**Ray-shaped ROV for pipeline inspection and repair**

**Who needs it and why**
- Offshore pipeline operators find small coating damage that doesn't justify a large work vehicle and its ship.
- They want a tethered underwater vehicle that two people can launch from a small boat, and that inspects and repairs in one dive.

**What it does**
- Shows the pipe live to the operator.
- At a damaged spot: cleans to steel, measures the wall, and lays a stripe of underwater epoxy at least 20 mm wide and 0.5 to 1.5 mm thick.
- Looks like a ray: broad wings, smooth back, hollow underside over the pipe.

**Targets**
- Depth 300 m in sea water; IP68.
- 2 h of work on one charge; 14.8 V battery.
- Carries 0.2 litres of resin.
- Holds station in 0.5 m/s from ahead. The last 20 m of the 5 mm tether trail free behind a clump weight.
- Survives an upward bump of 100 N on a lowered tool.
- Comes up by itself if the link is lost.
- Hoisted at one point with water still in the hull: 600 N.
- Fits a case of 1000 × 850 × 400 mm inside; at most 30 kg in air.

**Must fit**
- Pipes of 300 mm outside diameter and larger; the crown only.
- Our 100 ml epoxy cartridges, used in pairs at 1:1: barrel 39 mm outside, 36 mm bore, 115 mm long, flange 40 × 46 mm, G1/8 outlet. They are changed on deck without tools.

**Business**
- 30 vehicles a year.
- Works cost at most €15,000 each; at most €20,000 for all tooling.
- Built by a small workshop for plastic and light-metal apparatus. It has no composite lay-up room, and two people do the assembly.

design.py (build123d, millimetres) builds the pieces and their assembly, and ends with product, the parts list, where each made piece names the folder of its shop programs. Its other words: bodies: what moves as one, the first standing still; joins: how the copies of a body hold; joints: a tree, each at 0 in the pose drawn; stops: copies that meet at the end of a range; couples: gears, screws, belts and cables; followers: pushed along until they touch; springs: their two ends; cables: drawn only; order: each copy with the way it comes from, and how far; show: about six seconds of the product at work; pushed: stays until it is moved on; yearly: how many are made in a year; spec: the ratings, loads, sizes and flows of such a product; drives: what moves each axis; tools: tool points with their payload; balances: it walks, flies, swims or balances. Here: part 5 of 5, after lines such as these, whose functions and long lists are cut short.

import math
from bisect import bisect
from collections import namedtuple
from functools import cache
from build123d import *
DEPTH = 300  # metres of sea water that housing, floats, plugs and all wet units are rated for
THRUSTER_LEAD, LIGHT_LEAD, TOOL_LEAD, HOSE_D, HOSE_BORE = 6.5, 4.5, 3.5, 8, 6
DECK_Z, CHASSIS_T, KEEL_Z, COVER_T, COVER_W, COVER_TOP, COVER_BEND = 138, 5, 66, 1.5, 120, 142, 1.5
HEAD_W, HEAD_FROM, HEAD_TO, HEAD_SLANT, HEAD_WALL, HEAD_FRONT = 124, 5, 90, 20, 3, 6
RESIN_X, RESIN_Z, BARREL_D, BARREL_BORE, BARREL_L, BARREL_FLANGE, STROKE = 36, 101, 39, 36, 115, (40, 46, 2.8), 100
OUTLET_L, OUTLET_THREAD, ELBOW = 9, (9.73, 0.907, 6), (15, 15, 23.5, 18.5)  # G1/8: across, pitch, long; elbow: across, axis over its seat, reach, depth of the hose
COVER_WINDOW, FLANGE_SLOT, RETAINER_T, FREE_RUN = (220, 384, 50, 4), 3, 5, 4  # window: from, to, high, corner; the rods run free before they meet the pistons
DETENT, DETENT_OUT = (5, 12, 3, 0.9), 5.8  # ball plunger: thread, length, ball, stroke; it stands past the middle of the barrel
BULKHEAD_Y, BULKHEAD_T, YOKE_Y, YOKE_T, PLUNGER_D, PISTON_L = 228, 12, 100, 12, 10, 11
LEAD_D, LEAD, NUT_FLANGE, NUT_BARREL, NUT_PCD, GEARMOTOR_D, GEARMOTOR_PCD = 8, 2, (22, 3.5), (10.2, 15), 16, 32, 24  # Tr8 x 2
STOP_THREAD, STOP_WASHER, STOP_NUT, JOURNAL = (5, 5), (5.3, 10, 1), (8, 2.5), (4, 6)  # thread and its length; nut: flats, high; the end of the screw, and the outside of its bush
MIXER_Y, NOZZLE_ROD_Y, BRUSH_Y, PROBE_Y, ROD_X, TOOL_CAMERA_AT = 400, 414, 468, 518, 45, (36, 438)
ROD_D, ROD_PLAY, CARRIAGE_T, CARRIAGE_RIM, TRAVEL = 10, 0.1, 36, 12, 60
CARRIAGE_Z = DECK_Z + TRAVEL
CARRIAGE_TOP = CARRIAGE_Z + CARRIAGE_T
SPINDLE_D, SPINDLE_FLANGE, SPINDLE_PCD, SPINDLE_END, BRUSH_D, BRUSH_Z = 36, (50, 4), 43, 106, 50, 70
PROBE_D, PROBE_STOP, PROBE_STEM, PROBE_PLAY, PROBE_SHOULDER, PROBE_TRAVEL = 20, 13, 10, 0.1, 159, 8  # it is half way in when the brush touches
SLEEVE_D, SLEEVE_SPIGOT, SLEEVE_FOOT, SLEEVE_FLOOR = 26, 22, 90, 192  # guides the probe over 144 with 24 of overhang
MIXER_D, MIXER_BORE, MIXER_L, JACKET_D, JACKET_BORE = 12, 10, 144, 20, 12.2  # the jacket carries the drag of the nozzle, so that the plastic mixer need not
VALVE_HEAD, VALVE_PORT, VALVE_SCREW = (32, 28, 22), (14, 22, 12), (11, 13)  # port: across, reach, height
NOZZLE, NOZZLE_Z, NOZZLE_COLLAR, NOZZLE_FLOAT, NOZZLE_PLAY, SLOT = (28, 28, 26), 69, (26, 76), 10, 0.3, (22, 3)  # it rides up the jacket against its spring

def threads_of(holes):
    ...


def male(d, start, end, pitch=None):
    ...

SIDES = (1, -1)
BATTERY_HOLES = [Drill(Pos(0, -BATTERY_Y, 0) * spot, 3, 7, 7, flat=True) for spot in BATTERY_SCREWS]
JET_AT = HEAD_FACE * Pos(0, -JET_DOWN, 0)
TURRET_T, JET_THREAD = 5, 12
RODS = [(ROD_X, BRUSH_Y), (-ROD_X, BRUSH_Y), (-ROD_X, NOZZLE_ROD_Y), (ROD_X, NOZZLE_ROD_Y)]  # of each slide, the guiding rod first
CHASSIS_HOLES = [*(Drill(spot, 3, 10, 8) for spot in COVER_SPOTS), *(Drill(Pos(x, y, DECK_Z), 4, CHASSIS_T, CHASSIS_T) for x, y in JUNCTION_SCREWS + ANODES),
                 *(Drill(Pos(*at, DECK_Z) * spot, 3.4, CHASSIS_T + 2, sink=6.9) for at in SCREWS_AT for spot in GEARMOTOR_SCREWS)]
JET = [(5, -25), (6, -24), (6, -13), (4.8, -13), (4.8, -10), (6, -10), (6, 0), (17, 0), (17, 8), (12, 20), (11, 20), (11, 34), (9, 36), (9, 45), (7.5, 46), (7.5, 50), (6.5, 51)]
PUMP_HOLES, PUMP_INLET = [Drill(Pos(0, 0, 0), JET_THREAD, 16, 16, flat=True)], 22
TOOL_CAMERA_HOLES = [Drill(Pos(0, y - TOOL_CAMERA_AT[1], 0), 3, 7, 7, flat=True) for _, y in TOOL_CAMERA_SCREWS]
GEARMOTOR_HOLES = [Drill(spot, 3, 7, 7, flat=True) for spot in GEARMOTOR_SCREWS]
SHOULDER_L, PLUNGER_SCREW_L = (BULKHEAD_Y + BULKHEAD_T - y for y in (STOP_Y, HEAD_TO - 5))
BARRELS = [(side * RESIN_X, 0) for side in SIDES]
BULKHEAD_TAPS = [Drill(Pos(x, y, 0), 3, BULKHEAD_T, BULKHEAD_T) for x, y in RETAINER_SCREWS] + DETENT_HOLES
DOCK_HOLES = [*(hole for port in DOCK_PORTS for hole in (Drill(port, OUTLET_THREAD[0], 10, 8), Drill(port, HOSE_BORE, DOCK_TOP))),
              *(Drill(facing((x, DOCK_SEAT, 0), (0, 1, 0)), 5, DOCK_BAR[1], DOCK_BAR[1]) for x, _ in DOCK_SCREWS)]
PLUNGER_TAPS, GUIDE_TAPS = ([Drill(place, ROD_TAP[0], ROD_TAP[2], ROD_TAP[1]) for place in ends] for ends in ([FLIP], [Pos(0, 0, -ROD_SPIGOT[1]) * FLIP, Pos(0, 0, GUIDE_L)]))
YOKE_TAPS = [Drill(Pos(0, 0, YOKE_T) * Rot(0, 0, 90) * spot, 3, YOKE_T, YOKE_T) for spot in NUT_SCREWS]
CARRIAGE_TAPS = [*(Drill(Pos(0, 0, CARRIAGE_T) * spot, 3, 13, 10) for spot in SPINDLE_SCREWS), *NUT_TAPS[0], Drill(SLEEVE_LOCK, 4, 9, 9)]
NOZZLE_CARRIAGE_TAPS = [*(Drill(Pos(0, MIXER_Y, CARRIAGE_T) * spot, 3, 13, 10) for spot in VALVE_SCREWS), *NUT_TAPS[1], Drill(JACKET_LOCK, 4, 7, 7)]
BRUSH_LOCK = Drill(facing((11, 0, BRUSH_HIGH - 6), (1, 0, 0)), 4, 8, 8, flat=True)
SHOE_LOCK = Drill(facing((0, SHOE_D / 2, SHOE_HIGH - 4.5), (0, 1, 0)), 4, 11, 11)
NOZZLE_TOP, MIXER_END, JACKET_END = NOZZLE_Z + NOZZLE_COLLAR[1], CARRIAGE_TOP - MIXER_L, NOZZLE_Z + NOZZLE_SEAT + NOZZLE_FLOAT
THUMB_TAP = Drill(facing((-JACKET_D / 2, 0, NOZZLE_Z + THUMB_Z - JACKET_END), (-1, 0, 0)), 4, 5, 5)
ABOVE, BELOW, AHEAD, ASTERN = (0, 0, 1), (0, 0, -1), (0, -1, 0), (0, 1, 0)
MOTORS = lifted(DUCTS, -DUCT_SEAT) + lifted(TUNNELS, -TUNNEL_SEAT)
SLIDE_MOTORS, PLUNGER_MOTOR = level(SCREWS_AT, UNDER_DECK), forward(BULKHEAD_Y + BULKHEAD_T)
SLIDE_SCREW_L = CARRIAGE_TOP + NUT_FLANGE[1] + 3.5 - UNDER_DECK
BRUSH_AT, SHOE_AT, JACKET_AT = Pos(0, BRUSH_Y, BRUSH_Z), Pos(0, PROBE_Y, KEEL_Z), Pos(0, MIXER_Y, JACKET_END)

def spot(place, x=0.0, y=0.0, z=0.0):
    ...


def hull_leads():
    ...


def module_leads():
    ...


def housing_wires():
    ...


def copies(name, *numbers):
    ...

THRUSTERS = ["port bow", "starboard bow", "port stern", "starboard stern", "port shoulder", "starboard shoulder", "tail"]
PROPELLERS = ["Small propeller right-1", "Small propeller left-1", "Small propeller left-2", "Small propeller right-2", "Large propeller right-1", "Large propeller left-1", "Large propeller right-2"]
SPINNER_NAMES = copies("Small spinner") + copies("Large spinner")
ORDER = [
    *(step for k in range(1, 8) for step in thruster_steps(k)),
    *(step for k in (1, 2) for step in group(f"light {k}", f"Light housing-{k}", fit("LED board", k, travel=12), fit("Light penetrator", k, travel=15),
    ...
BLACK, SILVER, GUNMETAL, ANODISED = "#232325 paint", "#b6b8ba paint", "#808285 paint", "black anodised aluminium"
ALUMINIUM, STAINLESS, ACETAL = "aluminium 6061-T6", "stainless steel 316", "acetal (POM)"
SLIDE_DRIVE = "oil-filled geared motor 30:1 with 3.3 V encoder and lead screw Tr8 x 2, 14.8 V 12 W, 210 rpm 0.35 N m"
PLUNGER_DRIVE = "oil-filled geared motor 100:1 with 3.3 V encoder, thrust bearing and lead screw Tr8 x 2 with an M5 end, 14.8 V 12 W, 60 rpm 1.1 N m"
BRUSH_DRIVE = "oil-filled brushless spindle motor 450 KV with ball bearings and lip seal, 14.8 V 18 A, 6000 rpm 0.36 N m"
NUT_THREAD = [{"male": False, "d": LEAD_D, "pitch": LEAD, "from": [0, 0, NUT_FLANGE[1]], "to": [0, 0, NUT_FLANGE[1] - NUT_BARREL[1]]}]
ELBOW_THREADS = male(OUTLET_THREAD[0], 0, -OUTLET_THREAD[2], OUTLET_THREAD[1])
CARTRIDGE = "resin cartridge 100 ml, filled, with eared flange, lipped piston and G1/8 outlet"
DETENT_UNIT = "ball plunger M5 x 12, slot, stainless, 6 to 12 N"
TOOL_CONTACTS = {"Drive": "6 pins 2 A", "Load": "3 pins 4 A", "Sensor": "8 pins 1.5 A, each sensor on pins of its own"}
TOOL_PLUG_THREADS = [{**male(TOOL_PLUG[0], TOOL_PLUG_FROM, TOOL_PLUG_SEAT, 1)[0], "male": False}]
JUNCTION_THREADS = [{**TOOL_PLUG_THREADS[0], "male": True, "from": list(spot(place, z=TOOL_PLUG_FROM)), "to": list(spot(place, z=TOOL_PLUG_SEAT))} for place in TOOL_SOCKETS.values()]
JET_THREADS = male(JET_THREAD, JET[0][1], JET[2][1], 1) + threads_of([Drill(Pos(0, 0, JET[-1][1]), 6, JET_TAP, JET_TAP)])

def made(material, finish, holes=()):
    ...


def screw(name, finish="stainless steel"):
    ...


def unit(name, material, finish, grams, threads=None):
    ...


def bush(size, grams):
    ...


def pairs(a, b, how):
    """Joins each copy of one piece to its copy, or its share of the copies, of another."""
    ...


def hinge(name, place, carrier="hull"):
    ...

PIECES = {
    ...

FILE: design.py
    "Leak probe": unit("leak probe with sponge tip, 3.3 V", "FR4", "white plastic", 0.5),
    "Tray foot screw": screw("TAPPING 2.9x9.5"),
    "Tray grommet": unit("grommet 5 x 8 for 3 mm sheet", "rubber EPDM", "black rubber", 0.4),
    "Battery": unit("lithium-ion battery pack 4S6P, 14.8 V 18 Ah, 60 A, in a hard case with protection board, thermistor, enable input and charging port", "plastic", "#2458a6 plastic", 1180, threads_of(BATTERY_HOLES)),
    "Battery screw": screw("ISO7380 M3x8"),
    "Computer": unit("single-board vision computer, 5 V 6 W", "FR4", "green plastic", 35),
    "Modem": unit("tether modem board, 5 V 2 W", "FR4", "#2458a6 plastic", 25),
    "Echo board": unit("ultrasonic thickness board with attitude sensor, 5 V 1 W", "FR4", "green plastic", 25),
    "Stack screw": screw("ISO4762 M3x30"),
    "Board spacer": unit("spacer sleeve 3.2 x 6 x 5, nylon", "PA6", "white plastic", 0.2),
    "Control board": made("FR4", "green plastic"),
    "Board screw": screw("ISO4762 M3x10"),
    "Contactor": unit("power relay 60 A with a 50 A fuse, and a 15 A fuse on its auxiliary tap, coil 14.8 V 2 W", "plastic", "black plastic", 75),
    "Contactor screw": screw("ISO4762 M3x6"),
    "Heat pad": unit("self-adhesive thermal gap pad 2 mm, 6 W/(m K)", "filled rubber", "grey rubber", 7),
    "Speed controller": unit("four-channel reversing brushless speed controller with a current sensor and limit on each channel, 14.8 V 4 x 20 A", "FR4", "black plastic", 22),
    "Controller screw": screw("ISO4762 M3x10"),
    "Chassis": made(ALUMINIUM, "aluminium", CHASSIS_HOLES),
    "Lead grommet": unit("grommet 12 x 16 for 5 mm plate", "rubber EPDM", "black rubber", 1.3),
    "Module bolt": screw("ISO4762 M5x16"),
    "Cover": made("aluminium 5052-H32", "aluminium"),
    "Cover screw": screw("ISO7380 M3x8"),
    "Tool head": made("resin", SILVER),
    "Deck screw": screw("TAPPING 3.5x16"),
    "Turret": made("resin", "#2b2c2e plastic"),
    "Jet": {**made(STAINLESS, "#55575a paint"), "threads": JET_THREADS},
    "Jet orifice": unit("jet orifice M6, 2.5 mm, stainless", STAINLESS, "stainless steel", 2, male(6, 0, -6)),
    "Pump": unit("submersible brushless pump, 14.8 V 20 W, outlet M12 x 1", "plastic", "black plastic", 55, [{**threads_of(PUMP_HOLES)[0], "pitch": 1}]),
    "Lamp": unit("potted LED work lamp, 14.8 V 2 W", "aluminium", "black paint", 8),
    "Lamp lens": unit("lamp lens 9 mm", "glass", "#f6f8fa plastic", 0.5),
    "Sonar": unit("potted echo sounder, 500 kHz, 5 V 0.5 W", "polyurethane", "black plastic", 45),
    "Tool camera": unit("sealed tool camera with dome port, 120 degrees, and ring light, 5 V 1 W", "aluminium", "black paint", 55, threads_of(TOOL_CAMERA_HOLES)),
    "Tool camera screw": screw("ISO7380 M3x10"),
    "Junction": unit("potted distribution box with nine keyed M8 x 1 sockets and two trunk leads", "polyurethane", "black rubber", 55, JUNCTION_THREADS),
    "Junction screw": screw("ISO7380 M4x8"),
    **{f"{kind} plug": unit(f"keyed plug M8 x 1 with seal and knurled sleeve, {pins}, moulded on its lead", "polyurethane", "black rubber", 3, TOOL_PLUG_THREADS) for kind, pins in TOOL_CONTACTS.items()},
    "Anode": unit("zinc button anode 26 mm", "zinc", "zinc", 19),
    "Anode screw": screw("ISO7380 M4x8"),
    "Slide gearmotor": unit(SLIDE_DRIVE, "aluminium", "black paint", 150, threads_of(GEARMOTOR_HOLES)),
    "Slide screw": unit(SLIDE_DRIVE, STAINLESS, "stainless steel", 42, male(LEAD_D, 2, SLIDE_SCREW_L, LEAD)),
    "Sunk screw": screw("ISO10642 M3x10"),
    "Plunger gearmotor": unit(PLUNGER_DRIVE, "aluminium", "black paint", 175, threads_of(GEARMOTOR_HOLES)),
    "Plunger screw": unit(PLUNGER_DRIVE, STAINLESS, "stainless steel", 54, male(LEAD_D, 2, SHOULDER_L, LEAD) + male(STOP_THREAD[0], SHOULDER_L, SHOULDER_L + STOP_THREAD[1])),
    "Stop washer": screw("ISO7089 M5"),
    "Stop nut": screw("ISO4035 M5"),  # tightened, with thread lock, while the yoke is run up the screw
    "Gearmotor screw": screw("ISO4762 M3x16"),
    "Lead nut": unit("flanged lead screw nut Tr8 x 2", "acetal (POM)", "white plastic", 3, NUT_THREAD),
    "Nut screw": screw("ISO4762 M3x12"),
    "Screw bush": bush("4 x 6 x 5.5, flange 10", 0.2),
    "Bulkhead": made(ACETAL, "white plastic", BULKHEAD_TAPS),
    "Detent": unit(DETENT_UNIT, STAINLESS, "stainless steel", 1.4, male(DETENT[0], 0, -DETENT[1])),
    "Detent ball": unit(DETENT_UNIT, STAINLESS, "stainless steel", 0.1),
    "Cartridge": unit(CARTRIDGE, "PP", "#e8e2c8 plastic", 150, [{**male(OUTLET_THREAD[0], -BARREL_L - OUTLET_L, OUTLET_THREAD[2] + 2 - BARREL_L - OUTLET_L, OUTLET_THREAD[1])[0], "male": False}]),
    "Piston": unit(CARTRIDGE, "HDPE", "red plastic", 12),
    "Stem elbow": unit("plug-in elbow G1/8, 10 mm stem with O-ring groove, swivelling, 10 bar, stainless", STAINLESS, "stainless steel", 22, ELBOW_THREADS),
    "Stem seal": {"bought": "ORING 7.5x1.5", "material": "rubber EPDM"},
    "Dock": made(ACETAL, "white plastic", DOCK_HOLES),
    "Dock screw": screw("ISO7380 M5x16"),
    "Hose elbow": unit("push-in elbow G1/8, 8 mm tube, swivelling, 10 bar, stainless", STAINLESS, "stainless steel", 22, ELBOW_THREADS),
    "Retainer": made(ACETAL, "white plastic"),
    "Retainer spacer": unit("spacer sleeve 3.2 x 6 x 3, stainless", STAINLESS, "stainless steel", 0.5),
    "Retainer screw": screw("ISO4762 M3x16"),
    "Yoke": made(ALUMINIUM, "aluminium", YOKE_TAPS),
    "Plunger rod": made(ALUMINIUM, "aluminium", PLUNGER_TAPS),
    "Guide rod": made(STAINLESS, "stainless steel", GUIDE_TAPS),
    "Rod washer": unit("large washer ISO7093 M5, 15 x 1, stainless", STAINLESS, "stainless steel", 1.2),
    "Rod screw": screw("ISO4762 M5x12"),
    "Yoke screw": screw("ISO4762 M5x20"),
    "Carriage": made(ACETAL, "white plastic", CARRIAGE_TAPS),
    "Nozzle carriage": made(ACETAL, "white plastic", NOZZLE_CARRIAGE_TAPS),
    "Spindle case": unit(BRUSH_DRIVE, "aluminium", "black paint", 300),
    "Spindle shaft": unit(BRUSH_DRIVE, STAINLESS, "stainless steel", 16),
    "Spindle screw": screw("ISO4762 M3x12"),
    "Brush": unit("stainless wire cup brush 50 mm, bore 8, 12500 rpm at most", STAINLESS, "stainless steel", 70, threads_of([BRUSH_LOCK])),
    "Set screw": screw("ISO4026 M4x8"),
    "Probe sleeve": made(ACETAL, "white plastic"),
    "Probe": unit("ultrasonic thickness probe 5 MHz on a 10 mm stem", STAINLESS, "stainless steel", 110),
    "Probe shoe": made(ACETAL, "white plastic", [SHOE_LOCK]),
    "Probe spring": made("stainless steel 304", "stainless steel"),
    "Probe clip": screw("DIN6799 8"),
    "Valve head": unit("two-part valve head with a check valve in each 8 mm push-in port, and a sealed 10 mm spigot with two separate outlets", ACETAL, "black plastic", 28),
    "Valve screw": screw("ISO4762 M3x30"),
    "Mixer": unit(f"static mixer tube 12 x 10, {MIXER_L} long, 16 elements", "PP", "#e8e2c8 plastic", 7),
    "Mixer jacket": made(ALUMINIUM, "aluminium", [THUMB_TAP]),
    "Mixer screw": unit("knurled thumb screw M4 x 10, with collar, head 16 x 9.5", STAINLESS, "stainless steel", 8.5, male(4, 0, -10)),
    "Nozzle spring": made("stainless steel 304", "stainless steel"),
    "Slot nozzle": made("resin", "#2b2c2e plastic"),
    "Nozzle seal": {"bought": "ORING 12x2", "material": "rubber EPDM"},
    "Blade": made(STAINLESS, "stainless steel"),
    "Blade screw": screw("TAPPING 2.9x9.5"),
    "Wiper": made("rubber EPDM", "black rubber"),
}
FLANKS = ["Port flank-1", "Starboard flank-1"]
SPIN = [f"{name} propeller" for name in THRUSTERS]
PISTONS = ["port piston", "starboard piston"]
LOWERED = TRAVEL / LEAD * 360


def thrust(ahead, down):
    """Propeller angles: the four in the wings drive ahead together, and the other three press the vehicle down."""
    return dict(zip(SPIN, [ahead * way for way in (1, -1, 1, -1)] + [down * way for way in (-1, 1, -1)]))


product = {
    "name": "MANTACORE pipeline inspection and repair ROV",
    "yearly": 30,
    "pieces": {name: entry if "bought" in entry else {"folder": name.lower().replace(" ", "_"), **entry} for name, entry in PIECES.items()},
    "bodies": {
        "hull": ["Spine-1"],
        **{name: [f"Rotor-{k}", f"Thrust washer-{k}", f"Rotor clip-{k}", PROPELLERS[k - 1], SPINNER_NAMES[k - 1], f"Spinner screw-{k}"] for k, name in enumerate(SPIN, 1)},
        "slide screw": ["Slide screw-1"],
        "carriage": ["Carriage-1", "Lead nut-1", *copies("Nut screw", 1, 2), "Spindle case-1", *copies("Spindle screw"), "Probe sleeve-1", "Set screw-3", "Probe spring-1"],
        "brush": ["Spindle shaft-1", "Brush-1", "Set screw-1"],
        "probe": ["Probe-1", "Probe clip-1", "Probe shoe-1", "Set screw-2"],
        "nozzle screw": ["Slide screw-2"],
        "nozzle carriage": ["Nozzle carriage-1", "Lead nut-2", *copies("Nut screw", 3, 4), "Mixer jacket-1", "Set screw-4", "Valve head-1", *copies("Valve screw"), "Mixer-1", "Mixer screw-1", "Nozzle spring-1"],
        "nozzle": ["Slot nozzle-1", "Nozzle seal-1", "Blade-1", *copies("Blade screw"), "Wiper-1"],
        "plunger screw": ["Plunger screw-1", "Stop washer-1", "Stop nut-1"],
        "plunger": ["Yoke-1", "Lead nut-3", *copies("Nut screw", 5, 6), *copies("Plunger rod"), *copies("Yoke screw")],
        **{name: [f"Piston-{k}"] for k, name in enumerate(PISTONS, 1)},
    },
    "joins": [
        # The machine screws of the thrusters and the tool module carry a locking patch, which their catalogue names don't say
        *([panel, cap, "glue"] for panel in ("Upper shell-1", *FLANKS) for cap in ("Face panel-1", "Stern panel-1")),
        *([panel, f"{piece}-{k}", "glue"] for k, flank in enumerate(FLANKS, 1) for piece in ("Front rib", "Main rib") for panel in ("Upper shell-1", flank)),
        *([block, other, "glue"] for k, block in enumerate(copies("Keel block")) for other in (FLANKS[k % 2], f"Wing pipe-{k % 2 + 1}")),
        *([flange, f"Wing pipe-{k % 2 + 1}", "glue"] for k, flange in enumerate(copies("Wing flange"))),
        *([rim, tunnel, "glue"] for rim, tunnel in zip(copies("Shoulder rim") + copies("Tail rim"), copies("Tunnel"))),
        *(join for a, b in (("Wing pipe", "Main rib"), ("Wing float", "Main rib"), ("Bow float", "Front rib"), ("Tail float", "Spine"), ("Hatch float", "Hatch frame"), ("Exit tube", "Belly"), ("Hatch lid", "Hatch frame"),
                            ("Bezel", "Face panel"), ("Camera plate", "Bezel"), ("LED board", "Light housing"), ("Light potting", "Light housing"), ("Light lens", "Light potting"), ("Wear ring", "Duct"), ("Lamp", "Tool head"),
                            ("Lamp lens", "Lamp"), ("Sonar", "Tool head"), ("Clamp liner", "Clamp"), ("Wiper", "Slot nozzle"),
                            ("Heat pad", "Tray"), ("Screw bush", "Tool head"), ("Window ring", "Front cap"), ("Leak probe", "Tray foot")) for join in pairs(a, b, "glue")),
        # The knurled inserts are melted into the ABS with a hot tip, and are drawn at the size of their holes
        *(join for a, b in (("Motor bush", "Stator"), ("Foot insert", "Spine"), ("Hatch insert", "Spine"), ("Weight insert", "Spine"), ("Clamp insert", "Saddle")) for join in pairs(a, b, "press")),
        *pairs("Rotor clip", "Rotor", "snap"), *pairs("Probe clip", "Probe", "snap"),
        *pairs("Cartridge", "Detent ball", "snap"),  # the barrel presses the sprung ball in by 0.8, and the ball snaps out behind it
    ],
    "joints": [
        *(hinge(name, place) for name, place in zip(SPIN, MOTORS)),
        {"name": "tool slide", "type": "slide", "on": "hull", "moves": "carriage", "at": [*RODS[0], CARRIAGE_Z], "axis": BELOW, "range": [0, TRAVEL]},
        hinge("slide screw", SLIDE_MOTORS[0]),
        hinge("brush", BRUSH_AT, "carriage"),
        {"name": "probe", "type": "slide", "on": "carriage", "moves": "probe", "at": [0, PROBE_Y, PROBE_SHOULDER], "axis": ABOVE, "range": [0, PROBE_TRAVEL]},
        {"name": "nozzle slide", "type": "slide", "on": "hull", "moves": "nozzle carriage", "at": [*RODS[2], CARRIAGE_Z], "axis": BELOW, "range": [0, TRAVEL]},
        hinge("nozzle screw", SLIDE_MOTORS[1]),
        {"name": "nozzle", "type": "slide", "on": "nozzle carriage", "moves": "nozzle", "at": [0, MIXER_Y, JACKET_END], "axis": ABOVE, "range": [0, NOZZLE_FLOAT]},
        {"name": "resin plunger", "type": "slide", "on": "hull", "moves": "plunger", "at": [0, YOKE_Y, RESIN_Z], "axis": ASTERN, "range": [0, FREE_RUN + STROKE]},
        hinge("plunger screw", PLUNGER_MOTOR),
        *({"name": name, "type": "slide", "on": "hull", "moves": name, "at": [x, BULKHEAD_Y, RESIN_Z], "axis": ASTERN, "range": [0, STROKE]} for name, (x, _) in zip(PISTONS, BARRELS)),
    ],
    # The lead screws find their zero against a hard end, at reduced duty and within the limits of their bridges
    "stops": [
        *({"joint": joint, "at": at, "between": [piece, end]} for joint, piece, washer in (("tool slide", "Carriage-1", "Rod washer-5"), ("nozzle slide", "Nozzle carriage-1", "Rod washer-7"))
          for at, end in ((0, washer), (TRAVEL, "Chassis-1"))),
        {"joint": "resin plunger", "at": 0, "between": ["Lead nut-3", "Stop washer-1"]},
        {"joint": "probe", "at": 0, "between": ["Probe clip-1", "Probe sleeve-1"]},
        {"joint": "probe", "at": PROBE_TRAVEL, "between": ["Probe-1", "Probe sleeve-1"]},
        {"joint": "nozzle", "at": 0, "between": ["Slot nozzle-1", "Mixer screw-1"]},
        {"joint": "nozzle", "at": NOZZLE_FLOAT, "between": ["Slot nozzle-1", "Mixer jacket-1"]},
    ],
    "couples": [{"follows": slide, "drive": drive, "ratio": LEAD / 360, "between": [f"Lead nut-{k}", copy]} for k, (slide, drive, copy) in
                enumerate((("tool slide", "slide screw", "Slide screw-1"), ("nozzle slide", "nozzle screw", "Slide screw-2"), ("resin plunger", "plunger screw", "Plunger screw-1")), 1)],
    "followers": [{"joint": name, "between": [f"Piston-{k}", f"Plunger rod-{k}"], "pushed": True} for k, name in enumerate(PISTONS, 1)],
    "springs": [{"copy": "Probe spring-1", "from": ["probe", [0, PROBE_Y, PROBE_SHOULDER]], "to": ["carriage", [0, PROBE_Y, SLEEVE_FLOOR]]},
                {"copy": "Nozzle spring-1", "from": ["nozzle", [0, MIXER_Y, NOZZLE_TOP]], "to": ["nozzle carriage", [0, MIXER_Y, CARRIAGE_Z]]}],
    "drives": [
        *({"joint": name, "by": [f"Stator-{k}", f"Rotor-{k}"], "rated": 0.3, "peak": 0.45, "speed": 27000 if k <= 4 else 10200} for k, name in enumerate(SPIN, 1)),
        *({"joint": name, "by": [f"Slide gearmotor-{k}", f"Slide screw-{k}"], "rated": 0.35, "peak": 0.7, "speed": 1260} for k, name in enumerate(("slide screw", "nozzle screw"), 1)),
        {"joint": "plunger screw", "by": ["Plunger gearmotor-1", "Plunger screw-1"], "rated": 1.1, "peak": 2, "speed": 360},
        {"joint": "brush", "by": ["Spindle case-1", "Spindle shaft-1"], "rated": 0.36, "peak": 0.4, "speed": 36000},
    ],
    "tools": [{"on": "Brush-1", "at": [0, BRUSH_Y, BRUSH_Z], "payload_kg": 0.2}, {"on": "Slot nozzle-1", "at": [0, MIXER_Y, NOZZLE_Z], "payload_kg": 0.2}],  # nothing is lifted: the payload is the resin, which lies in the cartridges
    "balances": True,
    # Rails. Battery 14.8 V, 60 A -> 50 A fuse -> relay -> motor rail (4 mm2) -> two speed controllers -> seven thrusters and the brush (power plugs of 20 A, leads of 3 x 1.5 mm2).
    # Each channel limits its own current, a thruster to 12 A and for 5 s to 17 A, the brush to 18 A and for 5 s to 20 A; the control board reads both controllers' current and holds their sum to 45 A.
    # Battery -> 15 A fuse -> control board J1 (8 A at most) -> 3 A fuse -> 5 V, 3 A converter -> computer, modem, echo board, cameras, sonar, and the 3.3 V of microcontroller, encoders, depth sensor and leak probe; these stay on at a stop.
    # J1 -> 10 A fuse -> rail switch, which follows the relay coil -> three bridges, limited to 1.5 A for the slides and 0.43 A for the plunger; 2 A fuse -> pump (1.4 A, on two pins each way); 2 A fuse -> light bars and lamps (1.3 A).
    # The module lead carries these to the junction, the signal lead the three encoders, and from the echo board the 5 V and the lines of probe, sonar and tool camera; the lead screws lock themselves, so no drive has a brake.
    # One yellow lead carries the tether's data pair and the charging pair (4 A, dead unless fed from outside), the other both poles of the main switch: SAFE enables the battery, RUN also closes the stop loop.
    # Stop: the relay coil runs through that loop and a transistor that opens on a lost link, a leak or the stop command; every drive is behind the relay or the rail switch, and the vehicle then floats up.
    # A lead of several cores is drawn as one cable, and so is each resin hose; the plugs on the boards and the ties that bundle the leads are left out
    "cables": [*hull_leads(), *module_leads(), *housing_wires()],
    "order": ORDER,
    "show": [
        {"move": thrust(1440, 720), "seconds": 1.1, "steady": True},  # swims down to the pipe
        {"light": True, "seconds": 0.3},
        {"move": {"slide screw": LOWERED, **thrust(1440, 1440)}, "seconds": 0.9},  # lowers brush and probe
        {"move": {"brush": 1440, "probe": BRUSH_Z - KEEL_Z, **thrust(2160, 2520)}, "seconds": 1.1, "steady": True},  # ahead: cleans and measures
        {"move": {"slide screw": 0, "probe": 0, "nozzle screw": LOWERED, **thrust(1440, 3240)}, "seconds": 1},  # back over the spot, and changes to the nozzle
        {"move": {"nozzle": NOZZLE_FLOAT / 2, "plunger screw": 0.6 * STROKE / LEAD * 360, **thrust(2160, 4320)}, "seconds": 1.1, "steady": True},  # ahead: coats
        {"move": {"nozzle screw": 0, "nozzle": 0, **thrust(2160, 3600)}, "seconds": 0.9},  # stows the nozzle and lifts off
    ],
    "spec": {"grams": 20000, "size": [742, 898, 319], "volts": 14.8, "ip": 68, "run_hours": 2,
             "loads": [{"in": "Pressure tube-1", "bar": DEPTH / 10}, {"on": "Brush-1", "newtons": 100, "way": ABOVE},  # a bump on the pipe; the thrusters press the tools on with about 30 N
                       {"on": "Lifting eye-1", "newtons": 600, "way": ASTERN}],  # hoisted with the water still in the hull
             "flows": [{"of": "sea water", "bar": 1, "in": list(spot(JET_AT, 0, -12, -HEAD_FRONT - PUMP_INLET)), "out": list(spot(JET_AT, z=TURRET_T + JET[-1][1] + 3)), "bore": 2},
                       *({"of": medium, "bar": 6.5, "in": [side * (HOSE_D - 2), MIXER_Y, CARRIAGE_TOP + VALVE_PORT[2]], "out": [0, MIXER_Y, NOZZLE_Z + 1], "bore": 2.5}
                         for side, medium in zip(SIDES, ("epoxy resin", "epoxy hardener")))]},
}
